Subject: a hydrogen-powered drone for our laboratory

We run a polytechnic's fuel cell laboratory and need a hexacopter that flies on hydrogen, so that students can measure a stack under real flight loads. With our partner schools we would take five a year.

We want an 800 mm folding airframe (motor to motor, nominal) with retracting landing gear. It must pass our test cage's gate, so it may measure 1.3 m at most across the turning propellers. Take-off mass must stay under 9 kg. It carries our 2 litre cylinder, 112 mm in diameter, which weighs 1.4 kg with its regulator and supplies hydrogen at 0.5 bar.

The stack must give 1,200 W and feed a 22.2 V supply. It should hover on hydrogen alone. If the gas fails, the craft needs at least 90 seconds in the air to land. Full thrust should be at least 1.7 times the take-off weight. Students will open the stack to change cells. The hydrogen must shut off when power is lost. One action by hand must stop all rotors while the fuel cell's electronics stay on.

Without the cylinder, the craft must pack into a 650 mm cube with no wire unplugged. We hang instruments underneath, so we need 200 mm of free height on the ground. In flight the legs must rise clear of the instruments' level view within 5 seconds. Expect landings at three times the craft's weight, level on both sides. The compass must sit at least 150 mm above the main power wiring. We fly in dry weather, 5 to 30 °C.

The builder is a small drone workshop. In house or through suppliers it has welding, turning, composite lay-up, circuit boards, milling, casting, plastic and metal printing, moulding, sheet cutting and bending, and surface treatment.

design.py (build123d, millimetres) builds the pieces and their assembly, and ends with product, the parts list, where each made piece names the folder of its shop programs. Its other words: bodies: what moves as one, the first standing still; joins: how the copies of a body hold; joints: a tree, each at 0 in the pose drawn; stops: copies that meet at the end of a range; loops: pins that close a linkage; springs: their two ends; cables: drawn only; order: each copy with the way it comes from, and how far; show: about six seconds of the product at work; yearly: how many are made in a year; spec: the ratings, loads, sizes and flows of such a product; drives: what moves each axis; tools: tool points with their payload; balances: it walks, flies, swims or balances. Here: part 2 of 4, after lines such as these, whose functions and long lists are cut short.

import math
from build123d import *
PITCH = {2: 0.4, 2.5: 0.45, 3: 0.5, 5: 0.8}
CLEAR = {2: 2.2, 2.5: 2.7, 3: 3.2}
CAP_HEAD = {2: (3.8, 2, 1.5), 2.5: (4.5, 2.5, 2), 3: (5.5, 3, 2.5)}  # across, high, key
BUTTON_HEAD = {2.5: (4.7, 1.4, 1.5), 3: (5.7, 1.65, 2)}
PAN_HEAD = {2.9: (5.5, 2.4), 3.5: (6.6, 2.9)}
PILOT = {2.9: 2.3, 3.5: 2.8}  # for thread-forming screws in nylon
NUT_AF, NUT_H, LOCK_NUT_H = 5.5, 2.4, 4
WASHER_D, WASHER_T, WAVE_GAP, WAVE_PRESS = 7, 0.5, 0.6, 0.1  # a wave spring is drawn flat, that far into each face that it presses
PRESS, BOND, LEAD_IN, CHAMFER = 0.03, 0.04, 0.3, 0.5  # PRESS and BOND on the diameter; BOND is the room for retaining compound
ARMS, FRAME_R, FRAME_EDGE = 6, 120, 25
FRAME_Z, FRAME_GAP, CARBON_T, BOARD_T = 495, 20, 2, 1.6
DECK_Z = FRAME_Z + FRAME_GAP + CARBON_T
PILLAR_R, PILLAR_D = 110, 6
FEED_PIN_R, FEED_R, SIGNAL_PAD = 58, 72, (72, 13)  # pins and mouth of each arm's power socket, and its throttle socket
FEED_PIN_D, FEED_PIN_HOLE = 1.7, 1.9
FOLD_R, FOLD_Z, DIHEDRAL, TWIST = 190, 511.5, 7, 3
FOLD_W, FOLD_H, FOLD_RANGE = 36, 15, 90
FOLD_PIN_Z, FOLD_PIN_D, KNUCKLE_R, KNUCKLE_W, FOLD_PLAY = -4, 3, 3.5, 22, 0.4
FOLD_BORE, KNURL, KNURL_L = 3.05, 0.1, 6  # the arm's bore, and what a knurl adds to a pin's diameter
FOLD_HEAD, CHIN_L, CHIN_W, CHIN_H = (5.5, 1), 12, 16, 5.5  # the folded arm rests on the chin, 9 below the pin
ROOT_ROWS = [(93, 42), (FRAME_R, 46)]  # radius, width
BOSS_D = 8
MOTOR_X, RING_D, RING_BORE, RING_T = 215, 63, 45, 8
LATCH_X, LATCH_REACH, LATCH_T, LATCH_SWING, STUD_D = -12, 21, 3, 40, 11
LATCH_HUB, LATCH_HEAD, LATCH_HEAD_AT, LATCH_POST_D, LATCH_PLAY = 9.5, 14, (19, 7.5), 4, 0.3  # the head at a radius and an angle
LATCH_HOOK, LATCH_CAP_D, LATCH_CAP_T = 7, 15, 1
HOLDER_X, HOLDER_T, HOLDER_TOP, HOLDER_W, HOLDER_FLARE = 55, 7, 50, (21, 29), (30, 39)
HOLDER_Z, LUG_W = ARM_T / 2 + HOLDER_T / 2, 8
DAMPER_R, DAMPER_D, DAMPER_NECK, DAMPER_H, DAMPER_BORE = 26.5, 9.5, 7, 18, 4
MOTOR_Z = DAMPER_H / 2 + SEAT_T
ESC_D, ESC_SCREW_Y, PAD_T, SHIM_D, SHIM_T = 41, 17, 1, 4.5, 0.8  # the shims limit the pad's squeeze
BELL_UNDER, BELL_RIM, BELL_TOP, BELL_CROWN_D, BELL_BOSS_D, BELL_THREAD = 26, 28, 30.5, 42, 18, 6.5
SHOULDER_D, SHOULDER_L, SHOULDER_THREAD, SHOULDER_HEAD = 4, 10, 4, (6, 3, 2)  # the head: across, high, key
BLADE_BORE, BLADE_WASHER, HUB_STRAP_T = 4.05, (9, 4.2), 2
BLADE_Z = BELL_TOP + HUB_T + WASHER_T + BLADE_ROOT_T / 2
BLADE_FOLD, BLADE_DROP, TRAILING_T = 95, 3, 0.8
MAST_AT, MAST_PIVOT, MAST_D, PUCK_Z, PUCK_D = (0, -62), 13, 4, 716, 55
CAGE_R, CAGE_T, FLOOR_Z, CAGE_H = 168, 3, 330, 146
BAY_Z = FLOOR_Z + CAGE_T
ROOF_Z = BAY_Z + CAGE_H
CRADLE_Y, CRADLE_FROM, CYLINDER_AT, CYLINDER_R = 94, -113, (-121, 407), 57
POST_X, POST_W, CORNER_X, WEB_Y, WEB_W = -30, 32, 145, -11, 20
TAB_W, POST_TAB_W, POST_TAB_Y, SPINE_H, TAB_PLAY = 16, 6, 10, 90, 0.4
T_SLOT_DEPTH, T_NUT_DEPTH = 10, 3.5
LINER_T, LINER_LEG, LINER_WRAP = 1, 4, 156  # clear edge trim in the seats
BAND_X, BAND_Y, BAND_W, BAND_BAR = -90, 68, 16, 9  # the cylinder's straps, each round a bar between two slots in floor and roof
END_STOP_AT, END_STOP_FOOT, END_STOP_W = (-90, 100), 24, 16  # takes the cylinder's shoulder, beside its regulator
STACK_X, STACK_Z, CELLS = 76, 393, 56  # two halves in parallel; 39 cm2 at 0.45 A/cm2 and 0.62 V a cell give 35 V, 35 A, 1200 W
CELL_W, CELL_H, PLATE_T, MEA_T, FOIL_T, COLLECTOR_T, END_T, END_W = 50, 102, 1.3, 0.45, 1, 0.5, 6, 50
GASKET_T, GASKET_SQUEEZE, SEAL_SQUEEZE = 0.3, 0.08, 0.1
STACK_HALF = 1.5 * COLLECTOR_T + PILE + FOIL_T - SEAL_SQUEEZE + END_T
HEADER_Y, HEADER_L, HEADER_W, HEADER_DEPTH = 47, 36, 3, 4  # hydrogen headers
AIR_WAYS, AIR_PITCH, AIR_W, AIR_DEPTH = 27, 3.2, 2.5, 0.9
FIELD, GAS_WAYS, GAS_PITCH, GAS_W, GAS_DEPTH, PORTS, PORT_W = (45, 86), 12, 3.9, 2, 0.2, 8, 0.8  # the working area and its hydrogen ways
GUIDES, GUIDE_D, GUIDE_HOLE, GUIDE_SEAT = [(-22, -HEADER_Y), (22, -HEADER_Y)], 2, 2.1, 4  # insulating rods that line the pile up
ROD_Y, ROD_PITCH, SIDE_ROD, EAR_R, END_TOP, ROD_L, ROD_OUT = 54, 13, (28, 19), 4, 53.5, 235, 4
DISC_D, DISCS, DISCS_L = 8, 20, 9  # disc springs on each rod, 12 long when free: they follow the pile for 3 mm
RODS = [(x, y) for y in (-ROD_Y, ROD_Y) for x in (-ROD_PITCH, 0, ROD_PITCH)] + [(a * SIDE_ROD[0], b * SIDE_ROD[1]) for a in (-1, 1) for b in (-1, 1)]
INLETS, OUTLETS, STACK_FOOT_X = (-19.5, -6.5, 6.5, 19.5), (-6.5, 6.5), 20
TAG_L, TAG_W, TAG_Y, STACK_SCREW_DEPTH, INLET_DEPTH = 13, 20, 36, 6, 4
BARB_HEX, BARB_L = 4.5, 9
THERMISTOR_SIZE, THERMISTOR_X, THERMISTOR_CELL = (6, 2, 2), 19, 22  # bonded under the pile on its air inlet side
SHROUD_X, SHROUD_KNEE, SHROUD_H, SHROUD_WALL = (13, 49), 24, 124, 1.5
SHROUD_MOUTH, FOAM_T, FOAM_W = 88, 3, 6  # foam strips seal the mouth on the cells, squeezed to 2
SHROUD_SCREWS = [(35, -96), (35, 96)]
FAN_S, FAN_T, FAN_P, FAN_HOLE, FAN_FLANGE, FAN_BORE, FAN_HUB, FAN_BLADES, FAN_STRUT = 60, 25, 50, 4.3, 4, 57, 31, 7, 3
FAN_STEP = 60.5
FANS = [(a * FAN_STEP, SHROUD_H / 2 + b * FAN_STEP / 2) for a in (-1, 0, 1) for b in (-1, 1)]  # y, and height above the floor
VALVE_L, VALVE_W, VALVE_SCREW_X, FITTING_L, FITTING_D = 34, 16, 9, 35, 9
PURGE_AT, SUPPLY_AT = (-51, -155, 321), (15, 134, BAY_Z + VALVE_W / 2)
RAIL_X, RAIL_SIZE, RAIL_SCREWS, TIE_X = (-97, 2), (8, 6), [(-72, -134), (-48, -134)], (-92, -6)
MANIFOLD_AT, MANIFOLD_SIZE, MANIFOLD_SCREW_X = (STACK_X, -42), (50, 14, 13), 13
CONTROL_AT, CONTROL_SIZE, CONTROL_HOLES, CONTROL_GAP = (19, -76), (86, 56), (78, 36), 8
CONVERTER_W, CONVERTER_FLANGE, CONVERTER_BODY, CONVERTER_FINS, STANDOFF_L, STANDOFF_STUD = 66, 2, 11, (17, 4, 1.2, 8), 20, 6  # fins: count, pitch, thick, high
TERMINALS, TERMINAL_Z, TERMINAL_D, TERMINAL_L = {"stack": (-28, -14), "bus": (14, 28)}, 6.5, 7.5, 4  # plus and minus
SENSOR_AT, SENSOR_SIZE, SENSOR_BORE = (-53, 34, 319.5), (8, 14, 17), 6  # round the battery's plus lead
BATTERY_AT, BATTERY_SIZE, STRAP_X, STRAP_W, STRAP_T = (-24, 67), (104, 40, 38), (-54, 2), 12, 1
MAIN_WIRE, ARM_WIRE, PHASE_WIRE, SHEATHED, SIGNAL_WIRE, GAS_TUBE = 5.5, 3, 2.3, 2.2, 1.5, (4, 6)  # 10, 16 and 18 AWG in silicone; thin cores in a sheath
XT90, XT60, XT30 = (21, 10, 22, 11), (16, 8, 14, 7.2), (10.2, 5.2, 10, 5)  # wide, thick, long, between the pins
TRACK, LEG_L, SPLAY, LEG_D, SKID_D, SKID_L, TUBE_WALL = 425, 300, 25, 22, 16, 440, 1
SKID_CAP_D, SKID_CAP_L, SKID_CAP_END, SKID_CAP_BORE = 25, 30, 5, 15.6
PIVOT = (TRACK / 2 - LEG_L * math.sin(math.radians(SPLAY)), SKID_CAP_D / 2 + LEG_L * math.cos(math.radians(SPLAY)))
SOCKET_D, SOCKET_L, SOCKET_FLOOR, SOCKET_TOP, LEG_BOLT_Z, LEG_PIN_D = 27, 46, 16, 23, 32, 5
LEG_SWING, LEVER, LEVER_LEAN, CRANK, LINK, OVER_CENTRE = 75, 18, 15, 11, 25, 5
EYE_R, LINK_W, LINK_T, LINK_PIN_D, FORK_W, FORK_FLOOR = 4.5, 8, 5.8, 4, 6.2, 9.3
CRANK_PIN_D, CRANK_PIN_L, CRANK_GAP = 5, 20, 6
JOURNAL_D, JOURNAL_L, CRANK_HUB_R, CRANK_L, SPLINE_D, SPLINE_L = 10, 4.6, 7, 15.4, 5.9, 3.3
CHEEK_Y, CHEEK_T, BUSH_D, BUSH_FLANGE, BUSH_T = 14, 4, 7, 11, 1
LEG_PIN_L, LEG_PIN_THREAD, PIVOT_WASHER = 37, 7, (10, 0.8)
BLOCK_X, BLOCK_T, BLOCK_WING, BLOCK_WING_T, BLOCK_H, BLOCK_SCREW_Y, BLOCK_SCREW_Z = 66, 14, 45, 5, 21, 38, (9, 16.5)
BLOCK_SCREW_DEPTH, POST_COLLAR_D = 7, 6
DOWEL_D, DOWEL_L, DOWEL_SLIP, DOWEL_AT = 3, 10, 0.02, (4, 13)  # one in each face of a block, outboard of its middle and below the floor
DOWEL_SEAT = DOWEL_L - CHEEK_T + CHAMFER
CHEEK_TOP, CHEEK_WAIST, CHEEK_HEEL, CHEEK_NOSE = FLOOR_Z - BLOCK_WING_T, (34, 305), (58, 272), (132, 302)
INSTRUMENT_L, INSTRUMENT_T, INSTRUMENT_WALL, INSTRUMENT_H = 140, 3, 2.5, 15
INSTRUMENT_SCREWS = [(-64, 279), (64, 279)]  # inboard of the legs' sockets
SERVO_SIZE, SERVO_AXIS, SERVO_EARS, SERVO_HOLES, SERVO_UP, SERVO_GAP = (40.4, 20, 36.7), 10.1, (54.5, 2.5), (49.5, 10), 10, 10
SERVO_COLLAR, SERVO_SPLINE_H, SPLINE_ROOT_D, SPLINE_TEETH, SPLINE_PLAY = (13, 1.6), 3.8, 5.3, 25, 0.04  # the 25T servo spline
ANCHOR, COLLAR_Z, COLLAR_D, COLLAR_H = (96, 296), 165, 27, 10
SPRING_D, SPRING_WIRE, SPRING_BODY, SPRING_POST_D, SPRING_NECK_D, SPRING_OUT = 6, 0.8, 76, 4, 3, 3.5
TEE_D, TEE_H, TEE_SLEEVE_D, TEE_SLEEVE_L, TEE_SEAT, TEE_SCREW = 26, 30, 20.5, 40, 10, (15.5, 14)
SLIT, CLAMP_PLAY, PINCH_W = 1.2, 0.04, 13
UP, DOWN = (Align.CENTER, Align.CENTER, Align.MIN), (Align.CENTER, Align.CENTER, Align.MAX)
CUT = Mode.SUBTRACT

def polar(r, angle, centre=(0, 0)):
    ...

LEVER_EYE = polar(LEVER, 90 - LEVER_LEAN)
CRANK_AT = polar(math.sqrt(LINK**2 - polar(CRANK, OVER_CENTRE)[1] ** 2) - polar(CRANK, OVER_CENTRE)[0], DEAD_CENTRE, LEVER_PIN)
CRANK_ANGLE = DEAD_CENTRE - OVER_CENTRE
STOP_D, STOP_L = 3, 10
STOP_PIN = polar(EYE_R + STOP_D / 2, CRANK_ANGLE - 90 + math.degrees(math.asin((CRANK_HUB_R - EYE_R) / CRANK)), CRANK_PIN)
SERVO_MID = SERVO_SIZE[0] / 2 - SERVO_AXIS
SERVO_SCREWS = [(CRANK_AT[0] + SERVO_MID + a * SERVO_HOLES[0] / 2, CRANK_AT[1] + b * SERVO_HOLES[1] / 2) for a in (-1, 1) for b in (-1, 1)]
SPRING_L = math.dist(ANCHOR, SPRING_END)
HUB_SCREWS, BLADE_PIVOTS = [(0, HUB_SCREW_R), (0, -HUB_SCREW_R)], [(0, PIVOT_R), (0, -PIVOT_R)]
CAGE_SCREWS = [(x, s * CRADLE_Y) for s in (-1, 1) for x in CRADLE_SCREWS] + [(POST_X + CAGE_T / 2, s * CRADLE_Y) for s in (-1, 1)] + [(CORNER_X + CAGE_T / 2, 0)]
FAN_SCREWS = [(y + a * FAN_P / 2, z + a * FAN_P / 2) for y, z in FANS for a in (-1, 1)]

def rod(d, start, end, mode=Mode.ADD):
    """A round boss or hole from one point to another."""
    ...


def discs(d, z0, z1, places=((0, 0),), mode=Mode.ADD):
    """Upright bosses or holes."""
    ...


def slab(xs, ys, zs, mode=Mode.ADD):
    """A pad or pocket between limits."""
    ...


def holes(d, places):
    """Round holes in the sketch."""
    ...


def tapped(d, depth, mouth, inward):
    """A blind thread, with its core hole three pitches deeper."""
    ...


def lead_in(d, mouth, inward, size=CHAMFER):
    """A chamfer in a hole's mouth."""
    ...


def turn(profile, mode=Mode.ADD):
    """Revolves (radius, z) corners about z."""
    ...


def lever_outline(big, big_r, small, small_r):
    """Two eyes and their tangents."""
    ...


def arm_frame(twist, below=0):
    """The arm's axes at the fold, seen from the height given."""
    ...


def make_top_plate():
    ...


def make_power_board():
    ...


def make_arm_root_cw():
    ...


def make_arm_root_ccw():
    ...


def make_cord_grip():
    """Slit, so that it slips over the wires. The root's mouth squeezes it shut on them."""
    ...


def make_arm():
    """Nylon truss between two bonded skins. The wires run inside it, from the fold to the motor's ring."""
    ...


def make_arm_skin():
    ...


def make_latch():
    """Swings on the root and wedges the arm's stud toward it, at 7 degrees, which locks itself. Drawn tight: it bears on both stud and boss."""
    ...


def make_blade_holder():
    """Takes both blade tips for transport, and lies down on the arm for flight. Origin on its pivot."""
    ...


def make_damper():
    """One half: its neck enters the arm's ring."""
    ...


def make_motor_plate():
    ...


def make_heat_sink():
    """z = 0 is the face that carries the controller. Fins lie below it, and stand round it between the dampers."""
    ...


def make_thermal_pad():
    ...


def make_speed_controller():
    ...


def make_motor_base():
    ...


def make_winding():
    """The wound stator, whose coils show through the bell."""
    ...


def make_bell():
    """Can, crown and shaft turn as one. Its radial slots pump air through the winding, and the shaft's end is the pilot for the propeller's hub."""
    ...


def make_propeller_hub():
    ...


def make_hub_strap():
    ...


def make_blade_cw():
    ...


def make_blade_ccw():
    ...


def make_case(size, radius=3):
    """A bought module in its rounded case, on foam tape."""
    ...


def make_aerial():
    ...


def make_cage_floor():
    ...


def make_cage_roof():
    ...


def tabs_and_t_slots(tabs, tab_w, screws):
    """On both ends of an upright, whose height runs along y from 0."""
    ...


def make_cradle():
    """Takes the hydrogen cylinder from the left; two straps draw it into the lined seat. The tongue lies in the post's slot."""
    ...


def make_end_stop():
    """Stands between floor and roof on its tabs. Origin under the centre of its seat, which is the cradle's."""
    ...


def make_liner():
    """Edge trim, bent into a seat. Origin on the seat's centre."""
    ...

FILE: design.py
def make_cylinder_strap():
    """Drawn as it is closed on a cylinder of 112, with an eye round the floor's bar and one round the roof's. Origin on the cylinder's axis."""
    r, x = CYLINDER_R - LINER_T + STRAP_T / 2, BAND_X - CYLINDER_AT[0]
    decks = [(x, z + CAGE_T / 2 - CYLINDER_AT[1]) for z in (FLOOR_Z, ROOF_Z)]
    ends = [(x - BAND_BAR / 2, z - s * (CAGE_T + STRAP_T) / 2) for s, (_, z) in zip((-1, 1), decks)]
    touch = [polar(r, math.degrees(math.atan2(z, u) + s * math.acos(r / math.hypot(u, z)))) for s, (u, z) in zip((-1, 1), ends)]
    with BuildPart() as strap:
        with BuildSketch(Plane.XZ):
            with BuildLine():
                Line(ends[0], touch[0])
                ThreePointArc(touch[0], (-r, 0), touch[1])
                Line(touch[1], ends[1])
            trace(line_width=STRAP_T)
            with Locations(*decks):
                RectangleRounded(BAND_BAR + 2 * STRAP_T, CAGE_T + 2 * STRAP_T, STRAP_T / 2)
                Rectangle(BAND_BAR, CAGE_T, mode=CUT)
        extrude(amount=BAND_W / 2, both=True)
    return strap.part


def make_post(slot_x):
    with BuildPart() as post:
        with BuildSketch():
            with Locations((0, CAGE_H / 2)):
                Rectangle(POST_W, CAGE_H)
            with Locations((slot_x, CAGE_H / 2)):
                Rectangle(CAGE_T + TAB_PLAY, SPINE_H + TAB_PLAY, mode=CUT)
            tabs_and_t_slots([-POST_TAB_Y, POST_TAB_Y], POST_TAB_W, [0])
        extrude(amount=CAGE_T)
    return post.part


def make_cradle_post():
    return make_post(0)


def make_corner_post():
    return make_post(WEB_Y)


def make_corner_web():
    with BuildPart() as web:
        with BuildSketch():
            with Locations((-WEB_W / 2, CAGE_H / 2)):
                Rectangle(WEB_W, CAGE_H)
            with Locations((0, CAGE_H / 2)):
                Rectangle(2 * CAGE_T, SPINE_H)
            tabs_and_t_slots([-WEB_W / 2 - 2], POST_TAB_W, [])
        extrude(amount=CAGE_T)
    return web.part


# ---- Stack

def cell_outline():
    with BuildSketch(mode=Mode.PRIVATE) as cell:
        Rectangle(CELL_W, CELL_H)
        with Locations((0, -HEADER_Y), (0, HEADER_Y)):
            SlotOverall(HEADER_L, HEADER_W, mode=CUT)
        holes(GUIDE_HOLE, GUIDES)
    return cell.sketch


def make_bipolar_plate():
    """Air crosses the upper side. The flat underside closes the hydrogen ways of the cell before."""
    with BuildPart() as plate:
        extrude(cell_outline(), PLATE_T)
        with Locations((0, 0, PLATE_T)), GridLocations(0, AIR_PITCH, 1, AIR_WAYS):
            Box(CELL_W, AIR_W, AIR_DEPTH, align=DOWN, mode=CUT)
    return plate.part


def make_membrane():
    """Hydrogen runs in the diffusion layer on top. The stiff frame spans the narrow ports and the air channels, so its seals are pressed all round."""
    with BuildPart() as membrane:
        extrude(cell_outline(), MEA_T)
        with BuildSketch(Plane.XY.offset(MEA_T)):
            with GridLocations(GAS_PITCH, 0, GAS_WAYS, 1):
                Rectangle(GAS_W, FIELD[1])
            with GridLocations(0, FIELD[1] - GAS_W, 1, 2):
                Rectangle(FIELD[0], GAS_W)
            with GridLocations(GAS_PITCH, 0, PORTS, 1):
                Rectangle(PORT_W, 2 * HEADER_Y)
        extrude(amount=-GAS_DEPTH, mode=CUT)
    return membrane.part


def cell_sheet(thickness):
    with BuildPart() as sheet:
        extrude(cell_outline(), thickness)
    return sheet.part


def make_insulator():
    return cell_sheet(FOIL_T)


def make_collector():
    with BuildPart() as collector:
        with BuildSketch() as outline:
            add(cell_outline())
            with Locations(*[(CELL_W / 2 + TAG_L / 2, s * TAG_Y) for s in (-1, 1)]):  # solder tags
                Rectangle(TAG_L, TAG_W)
            fillet(outline.vertices().group_by(Axis.X)[-1], 2)
        extrude(amount=COLLECTOR_T)
    return collector.part


def make_end_plate(ported):
    """z = 0 is its outer face. Its lower edge stands on the cage's floor. The guide rods are seated in the ported plate and slide through the other."""
    bottom = BAY_Z - STACK_Z
    with BuildPart() as plate:
        with BuildSketch() as outline:
            with Locations((0, (END_TOP + bottom) / 2)):
                Rectangle(END_W, END_TOP - bottom)
            with Locations(*RODS[3:6]):
                Circle(EAR_R - 0.8)
            with Locations(*[(0, s * SIDE_ROD[1]) for s in (-1, 1)]):
                SlotCenterToCenter(2 * SIDE_ROD[0], 2 * EAR_R)
            fillet([v for v in outline.vertices() if abs(abs(v.X) - END_W / 2) < 0.01 and abs(v.Y) < CELL_H / 2], 2)
            holes(CLEAR[3], RODS)
        extrude(amount=END_T)
        discs(GUIDE_HOLE, END_T - GUIDE_SEAT if ported else 0, END_T, GUIDES, CUT)
        for x in (-STACK_FOOT_X, STACK_FOOT_X):
            tapped(3, STACK_SCREW_DEPTH, (x, bottom, END_T / 2), (0, 1, 0))
        if ported:
            with BuildSketch(Plane.XY.offset(END_T)):
                with Locations((0, HEADER_Y)):
                    SlotCenterToCenter(INLETS[-1] - INLETS[0], HEADER_W)
            extrude(amount=-HEADER_DEPTH, mode=CUT)
            for x in INLETS:
                rod(3, (x, END_TOP, END_T / 2), (x, END_TOP - INLET_DEPTH, END_T / 2), CUT)
                rod(3 - PITCH[3], (x, END_TOP, END_T / 2), (x, HEADER_Y, END_T / 2), CUT)
            discs(3, 0, END_T, [(x, -HEADER_Y) for x in OUTLETS], CUT)
    return plate.part


def make_front_end_plate():
    return make_end_plate(True)


def make_rear_end_plate():
    return make_end_plate(False)


def make_tie_spring():
    """A column of disc springs in series, at its fitted length."""
    r, step = DISC_D / 2, DISCS_L / DISCS
    with BuildPart() as column:
        turn([(CLEAR[3] / 2, DISCS_L), (CLEAR[3] / 2, 0)] + [(r - k % 2 * step, k * step) for k in range(DISCS + 1)])
    return column.part


def make_shroud():
    """Plenum between the cells and the fans; z = 0 is the cage's floor."""
    (back, face), wall, narrow = SHROUD_X, SHROUD_WALL, FAN_STEP + FAN_S / 2 + 1.5
    with BuildPart() as shroud:
        for inset, mode in ((0, Mode.ADD), (wall, CUT)):
            side = [(face - inset, STACK_HALF - inset), (SHROUD_KNEE + inset / 2, STACK_HALF - inset), (back + inset, narrow - inset / 2)]
            with BuildSketch(Plane.XY.offset(inset)):
                Polygon(*side, *[(x, -y) for x, y in reversed(side)], align=None)
            extrude(amount=SHROUD_H - 2 * inset, mode=mode)
        middle = STACK_Z - BAY_Z
        for s in (-1, 1):  # lips on the end plates
            slab((face, STACK_X - END_W / 2), (s * (STACK_HALF - END_T), s * STACK_HALF), (middle - CELL_H / 2, middle + CELL_H / 2))
        slab((face - wall, face), (END_T - STACK_HALF, STACK_HALF - END_T), (middle - SHROUD_MOUTH / 2, middle + SHROUD_MOUTH / 2), CUT)
        with Locations(*[(face, 0, middle + s * SIDE_ROD[1]) for s in (-1, 1)]):  # the side rods and their ears
            Box(2 * (face - STACK_X + SIDE_ROD[0] + EAR_R + 0.5), 3 * STACK_HALF, 2 * EAR_R + 5, mode=CUT)
        discs(BOSS_D, 0, 9, SHROUD_SCREWS)
        discs(PILOT[2.9], 0, 9, SHROUD_SCREWS, CUT)
        with BuildSketch(Plane.YZ.offset(back)):
            with Locations(*FAN_SCREWS):
                Circle(BOSS_D / 2)
        extrude(amount=8)
        with BuildSketch(Plane.YZ.offset(back)):
            with Locations(*FANS):
                Circle(FAN_BORE / 2)
            with Locations(*FAN_SCREWS):
                Circle(PILOT[3.5] / 2)
        extrude(amount=8, mode=CUT)
    return shroud.part


def make_shroud_seal():
    with BuildPart() as seal:
        slab((0, FOAM_T), (END_T - STACK_HALF, STACK_HALF - END_T), (-FOAM_W / 2, FOAM_W / 2))
    return seal.part


def make_fan_frame():
    corners = [(a * FAN_P / 2, b * FAN_P / 2) for a in (-1, 1) for b in (-1, 1)]
    with BuildPart() as frame:
        with BuildSketch(Plane.XY, Plane.XY.offset(FAN_T - FAN_FLANGE)):
            RectangleRounded(FAN_S, FAN_S, 4)
        extrude(amount=FAN_FLANGE)
        discs(FAN_S - 0.4, 0, FAN_T)
        discs(7, 0, FAN_T, corners)
        discs(FAN_BORE, 0, FAN_T, mode=CUT)
        discs(FAN_HOLE, 0, FAN_T, corners, CUT)
        discs(FAN_HUB, 0, FAN_STRUT)
        with PolarLocations((FAN_BORE + FAN_HUB) / 4, 3, -90):
            Box((FAN_BORE - FAN_HUB) / 2 + 1.5, 3.8, FAN_STRUT, align=UP)
    return frame.part


def make_fan_rotor():
    low, high = FAN_STRUT + 0.4, FAN_T - 0.5
    with BuildPart() as rotor:
        discs(FAN_HUB, low, high)
        with Locations((0, 0, (low + high) / 2)), PolarLocations((FAN_BORE + FAN_HUB) / 4 - 1, FAN_BLADES):
            Box((FAN_BORE - FAN_HUB) / 2 + 3, 21, 1.2, rotation=(52, 0, 0))
        discs(FAN_BORE - 1.6, low, high, mode=Mode.INTERSECT)
    return rotor.part


# ---- Gas and power fittings

def make_barb():
    with BuildPart() as barb:
        turn([(0.8, -3), (1.5, -3), (1.5, 2.5), (1.25, 2.5), (1.25, 5.5), (1.6, 5.5), (1.1, BARB_L), (0.8, BARB_L)])
        with BuildSketch():
            RegularPolygon(BARB_HEX / 2, 6, major_radius=False, rotation=30)
            Circle(0.8, mode=CUT)
        extrude(amount=2.5)
    return barb.part


def make_valve():
    """In-line solenoid valve along x, with an M5 port at each end."""
    with BuildPart() as valve:
        Box(VALVE_L, VALVE_W, VALVE_W)
        fillet(valve.edges().filter_by(Axis.X), 4)
        rod(2, (-VALVE_L, 0, 0), (VALVE_L, 0, 0), CUT)
        for s in (-1, 1):
            rod(5, (s * VALVE_L / 2, 0, 0), (s * (VALVE_L / 2 - 5), 0, 0), CUT)
        discs(3, -VALVE_W / 2, -2, [(-VALVE_SCREW_X, 0), (VALVE_SCREW_X, 0)], CUT)
    return valve.part


def make_fitting():
    r = FITTING_D / 2
    with BuildPart() as fitting:
        turn([(1.25, -4), (2.5, -4), (2.5, 0), (r + 0.5, 0), (r + 0.5, 4), (r, 4.5), (r, FITTING_L - 3), (r - 0.7, FITTING_L - 3), (r - 0.7, FITTING_L - 1.5),
              (r + 0.5, FITTING_L - 1.5), (r + 0.5, FITTING_L), (3, FITTING_L), (3, FITTING_L - 15), (1.25, FITTING_L - 15)])
    return fitting.part


def make_coupling():
    """Takes the hose at z = 0, and the regulator's nipple at its sleeve."""
    with BuildPart() as coupling:
        turn([(3, 0), (4.5, 0), (4.5, 10), (6, 11), (6, 24), (5.5, 25), (2.5, 25), (2.5, 16), (1.25, 16), (1.25, 9), (3, 9)])
    return coupling.part


def make_y_piece():
    """A 6 mm stem for a push-in fitting, and two sockets for 4 mm tube."""
    with BuildPart() as y_piece:
        discs(6, -15, 2)
        with BuildSketch(Plane.XY.offset(2)):
            SlotCenterToCenter(7, 7)
        extrude(amount=14)
        discs(3, -15, 6, mode=CUT)
        discs(4.1, 6, 16, [(-3.5, 0), (3.5, 0)], CUT)
        rod(2.5, (-3.5, 0, 6), (3.5, 0, 6), CUT)
    return y_piece.part


def make_manifold():
    """z = 0 lies on the roof's underside. One inlet at the back, four outlets in front."""
    length, width, height = MANIFOLD_SIZE
    z = 1 - height / 2 - 2
    with BuildPart() as manifold:
        Box(length, width, height, align=DOWN)
        rod(3, (INLETS[0], 0, z), (INLETS[-1], 0, z), CUT)
        for x in INLETS:
            rod(4.1, (x, 0, z), (x, -width, z), CUT)
        rod(6.1, (0, 0, z), (0, width, z), CUT)
        discs(3, -5.5, 0, [(-MANIFOLD_SCREW_X, 0), (MANIFOLD_SCREW_X, 0)], CUT)
    return manifold.part


RAIL_TOP = PURGE_AT[2] - VALVE_W / 2


def make_valve_rail():
    """Hangs under the floor's front edge and carries the purge valve. z = 0 is the floor's underside."""
    (width, height), top, y = RAIL_SIZE, RAIL_TOP - FLOOR_Z, PURGE_AT[1]
    with BuildPart() as rail:
        slab(RAIL_X, (y - width / 2, y + width / 2), (top - height, top))
        fillet(rail.edges().filter_by(Axis.X), 2)
        for x, back in RAIL_SCREWS:
            slab((x - BOSS_D / 2, x + BOSS_D / 2), (y, back), (top - height, top))
        discs(BOSS_D, top - height, 0, RAIL_SCREWS)
        discs(PILOT[2.9], -9, 0, RAIL_SCREWS, CUT)
        discs(CLEAR[3], top - height, top, [(PURGE_AT[0] + s * VALVE_SCREW_X, y) for s in (-1, 1)], CUT)
    return rail.part


def make_cable_tie(length, width):
    """Drawn round a bundle whose section is a slot along y."""
    with BuildPart() as tie:
        with BuildSketch():
            SlotOverall(length + 2, width + 2, rotation=90)
            with Locations((width / 2 + 2, length / 4)):
                Rectangle(3.6, 5)
            SlotOverall(length, width, rotation=90, mode=CUT)
        extrude(amount=1.25, both=True)
    return tie.part


def control_plate(thickness):
    with BuildPart() as plate:
        with BuildSketch():
            RectangleRounded(*CONTROL_SIZE, 3)
            with GridLocations(*CONTROL_HOLES, 2, 2):
                Circle(CLEAR[3] / 2, mode=CUT)
        extrude(amount=thickness)
    return plate.part


def make_control_board():
    return control_plate(BOARD_T)


def make_converter():
    """z = 0 is its flange. The fins stand in the rotors' wash, and the screw terminals face forward."""
    (count, pitch, thick, high), half = CONVERTER_FINS, CONTROL_SIZE[1] / 2
    with BuildPart() as converter:
        add(control_plate(CONVERTER_FLANGE))
        slab((-CONVERTER_W / 2, CONVERTER_W / 2), (-half, half), (0, CONVERTER_BODY))
        with Locations((0, 0, CONVERTER_BODY)), GridLocations(pitch, 0, count, 1):
            Box(thick, 2 * half, high, align=UP)
        for x in TERMINALS["stack"] + TERMINALS["bus"]:
            rod(TERMINAL_D, (x, -half, TERMINAL_Z), (x, -half - TERMINAL_L, TERMINAL_Z))
            rod(MAIN_WIRE, (x, -half, TERMINAL_Z), (x, -half - TERMINAL_L, TERMINAL_Z), CUT)
            rod(4, (x, 5 - half, TERMINAL_Z), (x, 5 - half, CONVERTER_BODY + high + 1), CUT)  # down to the clamp screw
    return converter.part


def make_standoff():
    with BuildPart() as standoff:
        turn(shank(3, STANDOFF_STUD) + [(0, 0)])
        with BuildSketch():
            RegularPolygon(NUT_AF / 2, 6, major_radius=False)
        extrude(amount=STANDOFF_L)
        discs(3, STANDOFF_L - STANDOFF_STUD, STANDOFF_L, mode=CUT)
    return standoff.part


def make_current_sensor():
    """The lead passes through it along x. z = 0 is its foot."""
    z = FLOOR_Z - SENSOR_AT[2]
    with BuildPart() as sensor:
        add(make_case(SENSOR_SIZE, 1.5))
        rod(SENSOR_BORE, (-SENSOR_SIZE[0], 0, z), (SENSOR_SIZE[0], 0, z), CUT)
    return sensor.part


def make_battery():
    with BuildPart() as pack:
        Box(*BATTERY_SIZE, align=DOWN)
        fillet(pack.edges().filter_by(Axis.X), 3)
    return pack.part


def make_strap():
    """Round the battery and over the floor."""
    with BuildPart() as strap:
        with BuildSketch(Plane.YZ):
            with Locations((0, (CAGE_T - BATTERY_SIZE[2]) / 2)):
                RectangleRounded(BATTERY_SIZE[1] + 2 * STRAP_T, BATTERY_SIZE[2] + CAGE_T + 2 * STRAP_T, 1.5)
                Rectangle(BATTERY_SIZE[1], BATTERY_SIZE[2] + CAGE_T, mode=CUT)
        extrude(amount=STRAP_W / 2, both=True)
    return strap.part


def make_plug(size, nose=0):
    """Keyed two-pole plug. Its wires enter at z = length; nose is the part that enters its mate at z = 0."""
    width, thick, length, pins = size
    with BuildPart() as plug:
        for inset, z0, z1, mode in ((0, 0, length, Mode.ADD), (1.2 - PRESS / 2, -nose, 0, Mode.ADD) if nose else (1.2, 0, length / 2, CUT)):
            with BuildSketch(Plane.XY.offset(z0)) as key:
                Rectangle(width - 2 * inset, thick - 2 * inset)
                chamfer(key.vertices().group_by(Axis.X)[-1], thick / 4 - inset / 2)
            extrude(amount=z1 - z0, mode=mode)
        discs(0.6 * thick, length - 4, length, [(-pins / 2, 0), (pins / 2, 0)], CUT)
    return plug.part


def make_board_socket():
    """An XT30 that lies on the board, on its +y side, with two bent pins."""
    _, thick, length, pins = XT30
    back = FEED_R - FEED_PIN_R
    with BuildPart() as socket:
        add(make_plug(XT30))
        for x in (-pins / 2, pins / 2):
            slab((x - 1, x + 1), (-1, 1), (length - 4, back + 1))
            rod(FEED_PIN_D, (x, 0, back), (x, thick / 2 + BOARD_T + 1, back))
    return socket.part


def make_inline_plug():
    with BuildPart() as plug:
        turn([(0, -14), (1.8, -14), (3, -8), (3, 8), (1.8, 14), (0, 14)])
    return plug.part


# ---- Gear

DOWELS = [(s * (BLOCK_X + DOWEL_AT[0]), FLOOR_Z - DOWEL_AT[1]) for s in (1, -1)]
CHEEK_HOLES = {BUSH_D: [PIVOT, (-PIVOT[0], PIVOT[1])], JOURNAL_D: [CRANK_AT, (-CRANK_AT[0], CRANK_AT[1])], STOP_D: [STOP_PIN], SPRING_POST_D: [ANCHOR],
               DOWEL_D + DOWEL_SLIP: DOWELS}  # reamed, with a lead-in on the inner face
CHEEK_SCREWS = [(s * BLOCK_X, FLOOR_Z - z) for s in (1, -1) for z in BLOCK_SCREW_Z]


def cheek_outline():
    """One of the bridge's two sides: a leg pivot and a crank journal at each end, and one servo."""
    (waist_x, waist_z), (heel_x, heel_z), (nose_x, nose_z), toe = CHEEK_WAIST, CHEEK_HEEL, CHEEK_NOSE, PIVOT[0] + 12
    with BuildSketch(mode=Mode.PRIVATE) as outline:
        Polygon((waist_x, waist_z), (heel_x, heel_z), (toe, heel_z), (toe + 10, nose_z), (nose_x, nose_z), (nose_x, CHEEK_TOP), (-toe - 5, CHEEK_TOP),
                (-toe - 5, nose_z), (-toe, heel_z), (-heel_x, heel_z), (-waist_x, waist_z), align=None)
        fillet(outline.vertices(), 5)
        with Locations((-22, (waist_z + CHEEK_TOP) / 2), (22, (waist_z + CHEEK_TOP) / 2)):
            SlotOverall(36, 9, mode=CUT)
    return outline.sketch


def make_gear_cheek():
    with BuildPart() as cheek:
        with BuildSketch():
            add(cheek_outline())
            for d, places in CHEEK_HOLES.items():
                holes(d, places)
            holes(CLEAR[3], CHEEK_SCREWS)
            holes(3, SERVO_SCREWS + INSTRUMENT_SCREWS)
        extrude(amount=CHEEK_T)
        for d, places in CHEEK_HOLES.items():
            for x, y in places:
                lead_in(d, (x, y, CHEEK_T), (0, 0, -1))
    return cheek.part


def make_instrument_plate():
    """Shallow tray under the bridge, screwed to both cheeks. z = 0 is its underside."""
    side = CHEEK_Y + CHEEK_T
    with BuildPart() as plate:
        slab((-INSTRUMENT_L / 2, INSTRUMENT_L / 2), (-side - INSTRUMENT_WALL, side + INSTRUMENT_WALL), (0, INSTRUMENT_H))
        slab((-INSTRUMENT_L, INSTRUMENT_L), (-side, side), (INSTRUMENT_T, 2 * INSTRUMENT_H), CUT)
        discs(CLEAR[3], 0, INSTRUMENT_T, [(x, y) for x in (-50, -30, -10, 10, 30, 50) for y in (-10, 10)], CUT)
        for x, z in INSTRUMENT_SCREWS:
            height = z - CHEEK_HEEL[1] + INSTRUMENT_T
            rod(CLEAR[3], (x, -2 * side, height), (x, 2 * side, height), CUT)
    return plate.part


def make_gear_block():
    """Spaces the cheeks, and its dowels keep their bores in line; its wings are screwed to the floor at y = 0."""
    side = [(CHEEK_Y, -BLOCK_H), (CHEEK_Y, -BLOCK_WING_T), (BLOCK_WING, -BLOCK_WING_T), (BLOCK_WING, 0)]
    with BuildPart() as block:
        with BuildSketch():
            Polygon(*side, *[(-x, y) for x, y in reversed(side)], align=None)
        extrude(amount=BLOCK_T / 2, both=True)
        for s in (-1, 1):
            rod(3, (s * BLOCK_SCREW_Y, 0, 0), (s * BLOCK_SCREW_Y, -BLOCK_WING_T, 0), CUT)
            for z in BLOCK_SCREW_Z:
                tapped(3, BLOCK_SCREW_DEPTH, (s * CHEEK_Y, -z, 0), (-s, 0, 0))
            mouth = Vector(s * CHEEK_Y, -DOWEL_AT[1], DOWEL_AT[0])
            rod(DOWEL_D, mouth, mouth - Vector(s * DOWEL_SEAT, 0, 0), CUT)
            lead_in(DOWEL_D, mouth, (-s, 0, 0), LEAD_IN)
    return block.part


SOCKET_FLAT, SOCKET_FLAT_TO, SOCKET_NECK_Z = CHEEK_Y - BUSH_T - 0.1, -8, -10
SOCKET_BORE = [((LEG_D + 0.1) / 2, -SOCKET_FLOOR), ((LEG_D + 0.1) / 2, 0.5 - SOCKET_L), ((LEG_D + 0.1) / 2 + 0.5, -SOCKET_L)]
FORK_ANGLE = 90 - LEVER_LEAN - LEG_SWING / 2  # the fork's floor faces this way


def socket_outline():
    with BuildSketch(mode=Mode.PRIVATE) as outline:
        add(lever_outline((0, SOCKET_NECK_Z), SOCKET_D / 2 + 0.5, LEVER_EYE, EYE_R))
        with Locations((0, SOCKET_NECK_Z)):
            Rectangle(SOCKET_D + 1, SOCKET_L, align=(Align.CENTER, Align.MAX))
    return outline.sketch


def make_leg_socket():
    """Origin on the leg's pivot; the tube enters from -z, and the link lies in the fork at the top."""
    r = SOCKET_D / 2
    with BuildPart() as socket:
        turn([(0, -SOCKET_FLOOR), *SOCKET_BORE, (r - 1, -SOCKET_L), (r, 1 - SOCKET_L), (r, SOCKET_TOP), (0, SOCKET_TOP)])
        with BuildSketch(Plane.XZ):
            add(socket_outline())
        extrude(amount=SOCKET_D, both=True, mode=Mode.INTERSECT)
        for s in (-1, 1):
            slab((-r, r), (s * SOCKET_FLAT, s * SOCKET_D), (SOCKET_FLAT_TO, SOCKET_TOP), CUT)
        with BuildSketch(Plane.XZ):
            with Locations(Rot(0, 0, FORK_ANGLE) * Pos(FORK_FLOOR + SOCKET_D / 2, 0)):
                Rectangle(SOCKET_D, 3 * SOCKET_D)
        extrude(amount=FORK_W / 2, both=True, mode=CUT)
        rod(LEG_PIN_D, (0, -r, 0), (0, r, 0), CUT)
        rod(LINK_PIN_D, (LEVER_EYE[0], -r, LEVER_EYE[1]), (LEVER_EYE[0], r, LEVER_EYE[1]), CUT)
        rod(CLEAR[3], (-SOCKET_D, 0, -LEG_BOLT_Z), (SOCKET_D, 0, -LEG_BOLT_Z), CUT)
    return socket.part


def spline_corners(play=0):
    return [polar(((SPLINE_D, SPLINE_ROOT_D)[k % 2] + play) / 2, 180 * k / SPLINE_TEETH) for k in range(2 * SPLINE_TEETH)]


CRANK_PIN_SEAT, REAMER_ROOM = (CRANK_PIN_L - CRANK_GAP) / 2, 0.6


def make_crank():
    """Half of a crankshaft, held between the cheeks by its journal. One takes the servo's 25-tooth spline. The pin's bond cures with both journals in their bores."""
    r = (JOURNAL_D - 0.05) / 2
    with BuildPart() as crank:
        turn([(0, 0), (r - CHAMFER, 0), (r, CHAMFER), (r, JOURNAL_L), (0, JOURNAL_L)])
        with BuildSketch(Plane.XY.offset(JOURNAL_L)):
            add(lever_outline((0, 0), CRANK_HUB_R, (CRANK, 0), EYE_R))
        extrude(amount=CRANK_L - JOURNAL_L)
        with BuildSketch():
            Polygon(*spline_corners(SPLINE_PLAY), align=None)
        extrude(amount=SPLINE_L, mode=CUT)
        discs(CLEAR[3], 0, CRANK_L, mode=CUT)
        discs(CRANK_PIN_D + BOND, CRANK_L - CRANK_PIN_SEAT, CRANK_L, [(CRANK, 0)], CUT)
        discs(CRANK_PIN_D - 0.2, CRANK_L - CRANK_PIN_SEAT - REAMER_ROOM, CRANK_L, [(CRANK, 0)], CUT)
        lead_in(CRANK_PIN_D + BOND, (CRANK, 0, CRANK_L), (0, 0, -1))
    return crank.part


def make_link():
    with BuildPart() as link:
        with BuildSketch():
            with Locations((LINK / 2, 0)):
                SlotCenterToCenter(LINK, LINK_W)
            holes(LINK_PIN_D + 0.05, [(0, 0)])
            holes(CRANK_PIN_D + 0.05, [(LINK, 0)])
        extrude(amount=LINK_T / 2, both=True)
        for x, pin in ((0, LINK_PIN_D), (LINK, CRANK_PIN_D)):
            for s in (-1, 1):
                lead_in(pin + 0.05, (x, 0, s * LINK_T / 2), (0, 0, -s), LEAD_IN)
    return link.part


LEG_TUBE_L = LEG_L - SOCKET_FLOOR - TEE_SEAT


def make_leg_tube():
    with BuildPart() as tube:
        discs(LEG_D, -LEG_TUBE_L, 0)
        discs(LEG_D - 2 * TUBE_WALL, -LEG_TUBE_L, 0, mode=CUT)
        rod(CLEAR[3], (-LEG_D, 0, SOCKET_FLOOR - LEG_BOLT_Z), (LEG_D, 0, SOCKET_FLOOR - LEG_BOLT_Z), CUT)
    return tube.part


def make_skid():
    with BuildPart() as skid:
        Cylinder(SKID_D / 2, SKID_L)
        Cylinder(SKID_D / 2 - TUBE_WALL, SKID_L, mode=CUT)
    return skid.part


def pinch_hole(y, z):
    """Along x across the slit: clearance on the head's side, a pilot beyond."""
    rod(CLEAR[3], (0, y, z), (BOSS_D, y, z), CUT)
    rod(PILOT[2.9], (0, y, z), (-BOSS_D, y, z), CUT)


def make_tee():
    """Origin on the skid's axis. Two screws close the slit on leg and skid at once."""
    with BuildPart() as tee:
        rod(TEE_SLEEVE_D, (0, -TEE_SLEEVE_L / 2, 0), (0, TEE_SLEEVE_L / 2, 0))
        turn([(0, 0), (TEE_SLEEVE_D / 2 - 1, 0), (TEE_D / 2, TEE_SEAT - 2), (TEE_D / 2, TEE_H - 3), (TEE_D / 2 - 1, TEE_H), (0, TEE_H)])
        with BuildSketch(Plane.YZ) as web:
            with Locations((0, (TEE_SCREW[1] + BOSS_D / 2) / 2)):
                Rectangle(2 * TEE_SCREW[0] + BOSS_D, TEE_SCREW[1] + BOSS_D / 2)
            fillet(web.vertices().group_by(Axis.Y)[-1], BOSS_D / 2)
        extrude(amount=PINCH_W / 2, both=True)
        rod(SKID_D + CLAMP_PLAY, (0, -TEE_SLEEVE_L, 0), (0, TEE_SLEEVE_L, 0), CUT)
        discs(LEG_D + CLAMP_PLAY, TEE_SEAT, TEE_H, mode=CUT)
        Box(SLIT, TEE_SLEEVE_L, TEE_H, align=UP, mode=CUT)
        for s in (-1, 1):
            pinch_hole(s * TEE_SCREW[0], TEE_SCREW[1])
    return tee.part


COLLAR_SCREW_Y = -LEG_D / 2 - 4.5


def make_spring_collar():
    face = CHEEK_Y + CHEEK_T
    with BuildPart() as collar:
        Cylinder(COLLAR_D / 2, COLLAR_H)
        slab((-PINCH_W / 2, PINCH_W / 2), (COLLAR_SCREW_Y - BOSS_D / 2, 0), (-COLLAR_H / 2, COLLAR_H / 2))
        rod(BOSS_D, (0, 0, 0), (0, face, 0))
        Cylinder((LEG_D + CLAMP_PLAY) / 2, COLLAR_H, mode=CUT)
        slab((-SLIT / 2, SLIT / 2), (-COLLAR_D, 0), (-COLLAR_H, COLLAR_H), CUT)
        pinch_hole(COLLAR_SCREW_Y, 0)
        rod(SPRING_POST_D + 0.1, (0, 0, 0), (0, face, 0), CUT)
    return collar.part


POST_R = (SPRING_POST_D - BOND) / 2
SPRING_POST_SHANK = [(POST_R - LEAD_IN, -CHEEK_T), (POST_R, LEAD_IN - CHEEK_T), (POST_R, 0), (POST_COLLAR_D / 2, 0)]


def make_spring_post():
    neck = SPRING_NECK_D / 2
    with BuildPart() as post:
        turn([(0, -CHEEK_T), *SPRING_POST_SHANK, (POST_COLLAR_D / 2, 1), (POST_R, 1), (POST_R, SPRING_OUT - 1), (neck, SPRING_OUT - 1),
              (neck, SPRING_OUT + 1), (POST_R, SPRING_OUT + 1), (POST_R, SPRING_OUT + 2), (0, SPRING_OUT + 2)])
    return post.part


def make_leg_spring():
    """Close-wound, with a short eye at z = 0 and a long one at the top. Each eye bears on its post's neck."""
    eye = (SPRING_D - SPRING_WIRE) / 2
    slack = eye - SPRING_WIRE / 2 - SPRING_NECK_D / 2
    start = slack + eye
    with BuildPart() as spring:
        discs(SPRING_D, start, start + SPRING_BODY)
        discs(SPRING_D - 2 * SPRING_WIRE, start + SPRING_WIRE, start + SPRING_BODY - SPRING_WIRE, mode=CUT)
        discs(SPRING_WIRE - 0.02, start + SPRING_BODY, SPRING_L - start)
        with Locations((0, 0, slack), (0, 0, SPRING_L - slack)):
            Torus(eye, SPRING_WIRE / 2, rotation=(90, 0, 0))
    return spring.part


def make_skid_cap():
    r, bore = SKID_CAP_D / 2, SKID_CAP_BORE / 2
    ribs = [p for z in (9, 15) for p in ((r, z - 1), (r - 1.2, z), (r, z + 1))]
    with BuildPart() as cap:
        turn([(0, 0), (r - 3, 0), (r, 3), *ribs, (r, 20), (bore + 2, 24), (bore + 1.5, SKID_CAP_L), (bore, SKID_CAP_L), (bore, SKID_CAP_END), (0, SKID_CAP_END)])
    return cap.part

def make_servo_case():
    (length, width, height), (ears, ear_t) = SERVO_SIZE, SERVO_EARS
    with BuildPart() as case:
        with BuildSketch(Plane.XY.offset(SERVO_UP - height)):
            with Locations((-SERVO_MID, 0)):
                RectangleRounded(length, width, 1)
        extrude(amount=height)
        with BuildSketch():
            with Locations((-SERVO_MID, 0)):
                RectangleRounded(ears, width, 1.6)
                with GridLocations(*SERVO_HOLES, 2, 2):
                    Circle(2.2, mode=CUT)
        extrude(amount=ear_t)
        top = SERVO_UP + SERVO_COLLAR[1]
        discs(SERVO_COLLAR[0], SERVO_UP, top)
        discs(10, SERVO_UP, top, [(-8, 0)])
        discs(SPLINE_D + 0.4, top - 2, top, mode=CUT)
    return case.part


SPLINE_TOP = SERVO_UP + SERVO_COLLAR[1] + SERVO_SPLINE_H


def make_servo_output():
    with BuildPart() as output:
        discs(SPLINE_D + 0.1, SPLINE_TOP - SERVO_SPLINE_H - 2, SPLINE_TOP - SERVO_SPLINE_H)
        with BuildSketch(Plane.XY.offset(SPLINE_TOP - SERVO_SPLINE_H)):
            Polygon(*spline_corners(), align=None)
        extrude(amount=SERVO_SPLINE_H)
        discs(3, SPLINE_TOP - SERVO_SPLINE_H - 1, SPLINE_TOP, mode=CUT)
    return output.part


# ---- Standard parts

def shank(d, length):
    return [(0, -length), (0.38 * d, -length), (d / 2, 0.12 * d - length), (d / 2, 0)]


def hex_socket(key, top, depth):
    with BuildSketch(Plane.XY.offset(top), mode=Mode.PRIVATE) as hexagon:
        RegularPolygon(key / 2, 6, major_radius=False)
    extrude(hexagon.sketch, -depth, mode=CUT)


def make_cap_screw(d, length):
    across, high, key = CAP_HEAD[d]
    with BuildPart() as screw:
        turn(shank(d, length) + [(across / 2, 0), (across / 2, 0.9 * high), (0.45 * across, high), (0, high)])
        hex_socket(key, high, 0.55 * high)
    return screw.part


def make_button_screw(d, length):
    across, high, key = BUTTON_HEAD[d]
    with BuildPart() as screw:
        turn(shank(d, length) + [(across / 2, 0), (across / 2, 0.15 * high), (0.41 * across, 0.62 * high), (0.24 * across, high), (0, high)])
        hex_socket(key, high, 0.6 * high)
    return screw.part


def make_shoulder_screw():
    (across, high, key), r = SHOULDER_HEAD, (SHOULDER_D - 0.02) / 2
    with BuildPart() as screw:
        turn([(radius, z - SHOULDER_L) for radius, z in shank(3, SHOULDER_THREAD)]
             + [(r, -SHOULDER_L), (r, 0), (across / 2, 0), (across / 2, 0.9 * high), (0.45 * across, high), (0, high)])
        hex_socket(key, high, 0.55 * high)
    return screw.part


def make_tapping_screw(d, length):
    across, high = PAN_HEAD[d]
    with BuildPart() as screw:
        turn([(0, -length), (0.1 * d, -length), (d / 2, 0.8 * d - length), (d / 2, 0), (across / 2, 0), (across / 2, 0.58 * high), (0.33 * across, high), (0, high)])
        with Locations((0, 0, high)), PolarLocations(0, 2, angular_range=180):
            Box(across / 2, 0.2 * d, high / 2, align=DOWN, mode=CUT)
    return screw.part


def make_nut(height=NUT_H):
    with BuildPart() as nut:
        with BuildSketch():
            RegularPolygon(NUT_AF / 2, 6, major_radius=False)
        extrude(amount=NUT_H)
        if height > NUT_H:
            turn([(0, NUT_H), (2.6, NUT_H), (2.2, height), (0, height)])
        discs(3, 0, height, mode=CUT)
    return nut.part


def make_sleeve(outside, bore, length):
    with BuildPart() as sleeve:
        discs(outside, 0, length)
        discs(bore, 0, length, mode=CUT)
    return sleeve.part


def make_pin(d, length):
    with BuildPart() as pin:
        discs(d, 0, length)
        chamfer(pin.edges().filter_by(GeomType.CIRCLE), 0.1 * d)
    return pin.part


def make_fold_pin():
    with BuildPart() as pin:
        add(make_pin(FOLD_PIN_D, FOLD_W))
        discs(FOLD_PIN_D + KNURL, FOLD_W - KNURL_L, FOLD_W)
        discs(FOLD_HEAD[0], FOLD_W, FOLD_W + FOLD_HEAD[1])
    return pin.part


def make_leg_pin():
    with BuildPart() as pin:
        add(make_pin(LEG_PIN_D, LEG_PIN_L))
        discs(LEG_PIN_D + KNURL, (LEG_PIN_L - KNURL_L) / 2, (LEG_PIN_L + KNURL_L) / 2)
        for z in (0, LEG_PIN_L - LEG_PIN_THREAD):
            discs(3, z, z + LEG_PIN_THREAD, mode=CUT)
    return pin.part


def make_tie_rod():
    with BuildPart() as tie_rod:
        turn(shank(3, ROD_L) + [(0, 0)])
    return tie_rod.part


def make_bush():
    with BuildPart() as bush:
        discs(BUSH_FLANGE, 0, BUSH_T)
        discs(BUSH_D, -CHEEK_T, 0)
        discs(LEG_PIN_D + 0.05, -CHEEK_T, BUSH_T, mode=CUT)
    return bush.part


# ---- Where the pieces stand

def at(point, z=(0, 0, 1), x=None):
    return Plane(point, x_dir=x, z_dir=z).location


def upright(points, z):
    return [Pos(x, y, z) for x, y in points]


def hanging(points, z):
    """Screws that go in from below, and nuts that go on from below."""
    return [Pos(x, y, z) * FLIP for x, y in points]


def within(frames, places):
    return [frame * place for frame in frames for place in places]


FLIP = Rot(180, 0, 0)
SPOKE = [Rot(0, 0, 360 * k / ARMS) for k in range(ARMS)]
ARM = [spoke * arm_frame(TWIST if k % 2 else -TWIST) for k, spoke in enumerate(SPOKE)]  # even arms turn clockwise, odd ones the other way
SEAT = [arm * Pos(MOTOR_X, 0, 0) for arm in ARM]
SINK = [seat * Pos(0, 0, -DAMPER_H / 2) for seat in SEAT]
MOTOR = [seat * Pos(0, 0, MOTOR_Z) for seat in SEAT]
HUB = [motor * Pos(0, 0, BELL_TOP) for motor in MOTOR]
BLADES = [Pos(x, y, BLADE_Z) * Rot(0, 0, math.copysign(90 + BLADE_FOLD, y)) for x, y in BLADE_PIVOTS]
LATCH = [arm * Pos(LATCH_X, 0, FOLD_H / 2) for arm in ARM]
HOLDER = [arm * Pos(HOLDER_X, 0, HOLDER_Z) for arm in ARM]
FEED = [spoke * at((FEED_R, 0, FRAME_Z + XT30[1] / 2), (-1, 0, 0), (0, 1, 0)) for spoke in SPOKE]
MAST = Pos(*MAST_AT, DECK_Z + MAST_PIVOT)
PUCK = Pos(*MAST_AT, PUCK_Z) * Rot(0, 0, 25)
HALVES = [at((STACK_X, s * STACK_HALF, STACK_Z), (0, -s, 0), (s, 0, 0)) for s in (-1, 1)]  # front and rear, z inward
PILE_Z = END_T - SEAL_SQUEEZE + FOIL_T + COLLECTOR_T + GASKET_T
SEATS = [at((CYLINDER_AT[0], s * CRADLE_Y + CAGE_T / 2, CYLINDER_AT[1]), (0, -1, 0), (1, 0, 0)) for s in (-1, 1)]
END_STOP = at((END_STOP_AT[0] - CAGE_T / 2, END_STOP_AT[1] + CYLINDER_AT[0] - CRADLE_FROM, BAY_Z), (1, 0, 0), (0, 1, 0))
THERMISTOR = HALVES[0] * at((-THERMISTOR_X, -CELL_H / 2, PILE_Z + THERMISTOR_CELL * (PLATE_T + MEA_T) + PLATE_T / 2), (0, -1, 0), (1, 0, 0))
FAN = [at((SHROUD_X[0] - FAN_T, y, BAY_Z + z), (1, 0, 0), (0, 1, 0)) for y, z in FANS]
VALVE = [Pos(*PURGE_AT), Pos(*SUPPLY_AT)]
CONVERTER = Pos(*CONTROL_AT, FLOOR_Z - CONTROL_GAP) * Rot(0, 180, 0)
CONTROL = CONVERTER * Pos(0, 0, CONVERTER_FLANGE + STANDOFF_L)
SENSOR = at((*SENSOR_AT[:2], FLOOR_Z), (0, 0, -1), (1, 0, 0))
SIDE = [Rot(0, 0, 0), Rot(0, 0, 180)]
LEG = [side * Pos(PIVOT[0], 0, PIVOT[1]) * Rot(0, -SPLAY, 0) for side in SIDE]
SKID = [leg * Pos(0, 0, -LEG_L) for leg in LEG]
COLLAR = [leg * Pos(0, 0, -COLLAR_Z) for leg in LEG]
CHEEK_BACK = CHEEK_Y + CHEEK_T
SERVO_Y = CHEEK_BACK + SERVO_GAP + SERVO_EARS[1]
SPRING_Y = CHEEK_BACK + SPRING_OUT
PLUG_X = (0.82, 0.57, 0)
PLUG = {"test": at((133, -82, 432), (-0.38, -0.27, 0.88), (0.72, 0.5, 0.465)), "charge": at((143, -52, 418), (-0.2, -0.14, 0.97), (0.8, 0.55, 0.244)),
        "ground": at((162, -66, 406), x=PLUG_X), "stack": at((120, 26, 410), x=(0, 1, 0)),
        "battery": at((-108, SENSOR_AT[1], SENSOR_AT[2] - XT90[3] / 2), (1, 0, 0), (0, 0, -1)),  # outside the cage, where a hand parts it
        "arming": at((79, 22, 533), (-0.47, -0.33, -0.82), (0.67, 0.47, -0.573))}
UPPER_LOOP = [(66, -162, 326), (104, -138, 314), (131, -104, 324), (140, -72, 350), (119.5, -36, 349)]  # the bus leads, under the floor's front edge
LOOP_TIES = [at(a + (b - a) * part, b - a, (b - a).cross(Vector(0, 0, 1))) for k, part in ((1, 0.5), (2, 0.33)) for a, b in [map(Vector, UPPER_LOOP[k:k + 2])]]
SENSOR_PLUG, GPS_PLUG = at((-58, -125, 350), (1, 0, 0)), at((44, -50, 618), (0.3, 0, 1))


def on_bridge(point, y, toward=-1, angle=0):
    """On both sides of the gear: a place in the plane of the linkage, its z along y."""
    x = polar(1, angle)
    return [side * at((point[0], y, point[1]), (0, toward, 0), (x[0], 0, x[1])) for side in SIDE]


def across_stack(half, points, z):
    return [half * Pos(x, y, z) for x, y in points]


CRANKS, IDLERS = (on_bridge(CRANK_AT, s * (CRANK_GAP / 2 + CRANK_L), -s, CRANK_ANGLE) for s in (1, -1))
SERVOS = on_bridge(CRANK_AT, SERVO_Y, angle=180)
PIN_ENDS = within(LEG, [at((0, s * LEG_PIN_L / 2, 0), (0, s, 0)) for s in (1, -1)])
T_NUTS = [Pos(x, y, z) * Rot(0, 0, 90 if k < 4 else 0) for z in (BAY_Z + T_NUT_DEPTH, ROOF_Z - T_NUT_DEPTH - NUT_H) for k, (x, y) in enumerate(CAGE_SCREWS)]

if __name__ == "__main__":
    root_cw, root_ccw, arm, skin, latch, holder = make_arm_root_cw(), make_arm_root_ccw(), make_arm(), make_arm_skin(), make_latch(), make_blade_holder()
    damper, motor_plate, sink, pad, esc = make_damper(), make_motor_plate(), make_heat_sink(), make_thermal_pad(), make_speed_controller()
    base, winding, bell, hub, hub_strap = make_motor_base(), make_winding(), make_bell(), make_propeller_hub(), make_hub_strap()
    blade_screw, blade_washer, board_socket, arm_plug = make_shoulder_screw(), make_sleeve(*BLADE_WASHER, WASHER_T), make_board_socket(), make_plug(XT30, XT30[2] / 2)
    blade_cw, blade_ccw, aerial, damper_sleeve = make_blade_cw(), make_blade_ccw(), make_aerial(), make_sleeve(DAMPER_BORE, CLEAR[2.5], DAMPER_H)
    cradle, cradle_post, plate, membrane = make_cradle(), make_cradle_post(), make_bipolar_plate(), make_membrane()
    insulator, collector, barb, fan_frame, fan_rotor = make_insulator(), make_collector(), make_barb(), make_fan_frame(), make_fan_rotor()
    valve, fitting, strap, liner, cylinder_strap = make_valve(), make_fitting(), make_strap(), make_liner(), make_cylinder_strap()
    tie_spring, shroud_seal, standoff = make_tie_spring(), make_shroud_seal(), make_standoff()
    rail_tie = make_cable_tie(FITTING_D / 2 + VALVE_W / 2 + RAIL_SIZE[1] + 1.6, FITTING_D)
    socket, plug, loop_tie = make_plug(XT90), make_plug(XT90, XT90[2] / 2), make_cable_tie(2 * MAIN_WIRE + 1.5, MAIN_WIRE + 0.8)
    cheek, block, leg_socket, crank, link, leg_tube = make_gear_cheek(), make_gear_block(), make_leg_socket(), make_crank(), make_link(), make_leg_tube()
    skid, tee, collar, post, spring, skid_cap = make_skid(), make_tee(), make_spring_collar(), make_spring_post(), make_leg_spring(), make_skid_cap()
    servo, servo_output, bush, crank_pin = make_servo_case(), make_servo_output(), make_bush(), make_pin(CRANK_PIN_D, CRANK_PIN_L)
    cord_grip, gasket, shim, latch_cap = make_cord_grip(), cell_sheet(GASKET_T + GASKET_SQUEEZE), make_sleeve(SHIM_D, CLEAR[2], SHIM_T), make_sleeve(LATCH_CAP_D, CLEAR[3], LATCH_CAP_T)
    latch_spring, holder_spring, blade_spring = (make_sleeve(*ring, WAVE_GAP + 2 * WAVE_PRESS) for ring in ((LATCH_CAP_D, STUD_D + LATCH_PLAY), (WASHER_D, CLEAR[3]), BLADE_WASHER))
    nut, lock_nut, pivot_washer = make_nut(), make_nut(LOCK_NUT_H), make_sleeve(PIVOT_WASHER[0], CLEAR[3], PIVOT_WASHER[1])
    m3 = {length: make_cap_screw(3, length) for length in (8, 10, 12, 16, 20, 30, 35, 40)}
    button = {length: make_button_screw(3, length) for length in (5, 6, 8, 18, 25)}
    tapping = {length: make_tapping_screw(2.9, length) for length in (9.5, 13)}
    m2, damper_screw, fan_screw = make_cap_screw(2, 6), make_button_screw(2.5, 25), make_tapping_screw(3.5, 32)
    pillar, board_spacer, servo_spacer = make_sleeve(PILLAR_D, 3, FRAME_GAP), make_sleeve(PILLAR_D, 3, CONTROL_GAP), make_sleeve(PILLAR_D, CLEAR[3], SERVO_GAP)
    fold_pin, leg_pin, link_pin = make_fold_pin(), make_leg_pin(), make_pin(LINK_PIN_D, 20)
    stop_pin, dowel, tie_rod, guide_rod = make_pin(STOP_D, STOP_L), make_pin(DOWEL_D, DOWEL_L), make_tie_rod(), make_pin(GUIDE_D, round(2 * STACK_HALF - END_T + GUIDE_SEAT))

    assembly = Compound(children=[
        Pos(0, 0, FLOOR_Z) * make_cage_floor(),  # Cage floor-1
        Pos(0, 0, ROOF_Z) * make_cage_roof(),  # Cage roof-1
        *[at((0, s * CRADLE_Y + CAGE_T / 2, BAY_Z), (0, -1, 0), (1, 0, 0)) * cradle for s in (-1, 1)],  # Cradle
        *[at((POST_X, s * CRADLE_Y, BAY_Z), (1, 0, 0), (0, 1, 0)) * cradle_post for s in (-1, 1)],  # Cradle post
        at((CORNER_X, 0, BAY_Z), (1, 0, 0), (0, 1, 0)) * make_corner_post(),  # Corner post-1
        at((CORNER_X, WEB_Y + CAGE_T / 2, BAY_Z), (0, -1, 0), (1, 0, 0)) * make_corner_web(),  # Corner web-1
        END_STOP * make_end_stop(),  # End stop-1
        *[p * liner for p in SEATS + [END_STOP * Pos(0, CYLINDER_AT[1] - BAY_Z, 0)]],  # Cradle liner
        *[Pos(CYLINDER_AT[0], s * BAND_Y, CYLINDER_AT[1]) * cylinder_strap for s in (-1, 1)],  # Cylinder strap
        *[p * m3[12] for p in hanging(CAGE_SCREWS, FLOOR_Z) + upright(CAGE_SCREWS, ROOF_Z + CAGE_T)],  # Cage screw
        *[p * nut for p in T_NUTS],  # Cage nut

        Pos(0, 0, FRAME_Z - BOARD_T) * make_power_board(),  # Power board-1
        *[p * board_socket for p in FEED],  # Arm socket
        *[p * FLIP * arm_plug for p in FEED],  # Arm plug
        Pos(0, 0, FRAME_Z + FRAME_GAP) * make_top_plate(),  # Top plate-1
        *[spoke * Pos(0, 0, FRAME_Z) * root_cw for spoke in SPOKE[::2]],  # Arm root CW
        *[spoke * Pos(0, 0, FRAME_Z) * root_ccw for spoke in SPOKE[1::2]],  # Arm root CCW
        *[spoke * at((ROOT_ROWS[0][0], 0, FRAME_Z), (1, 0, 0), (0, 1, 0)) * cord_grip for spoke in SPOKE],  # Cord grip
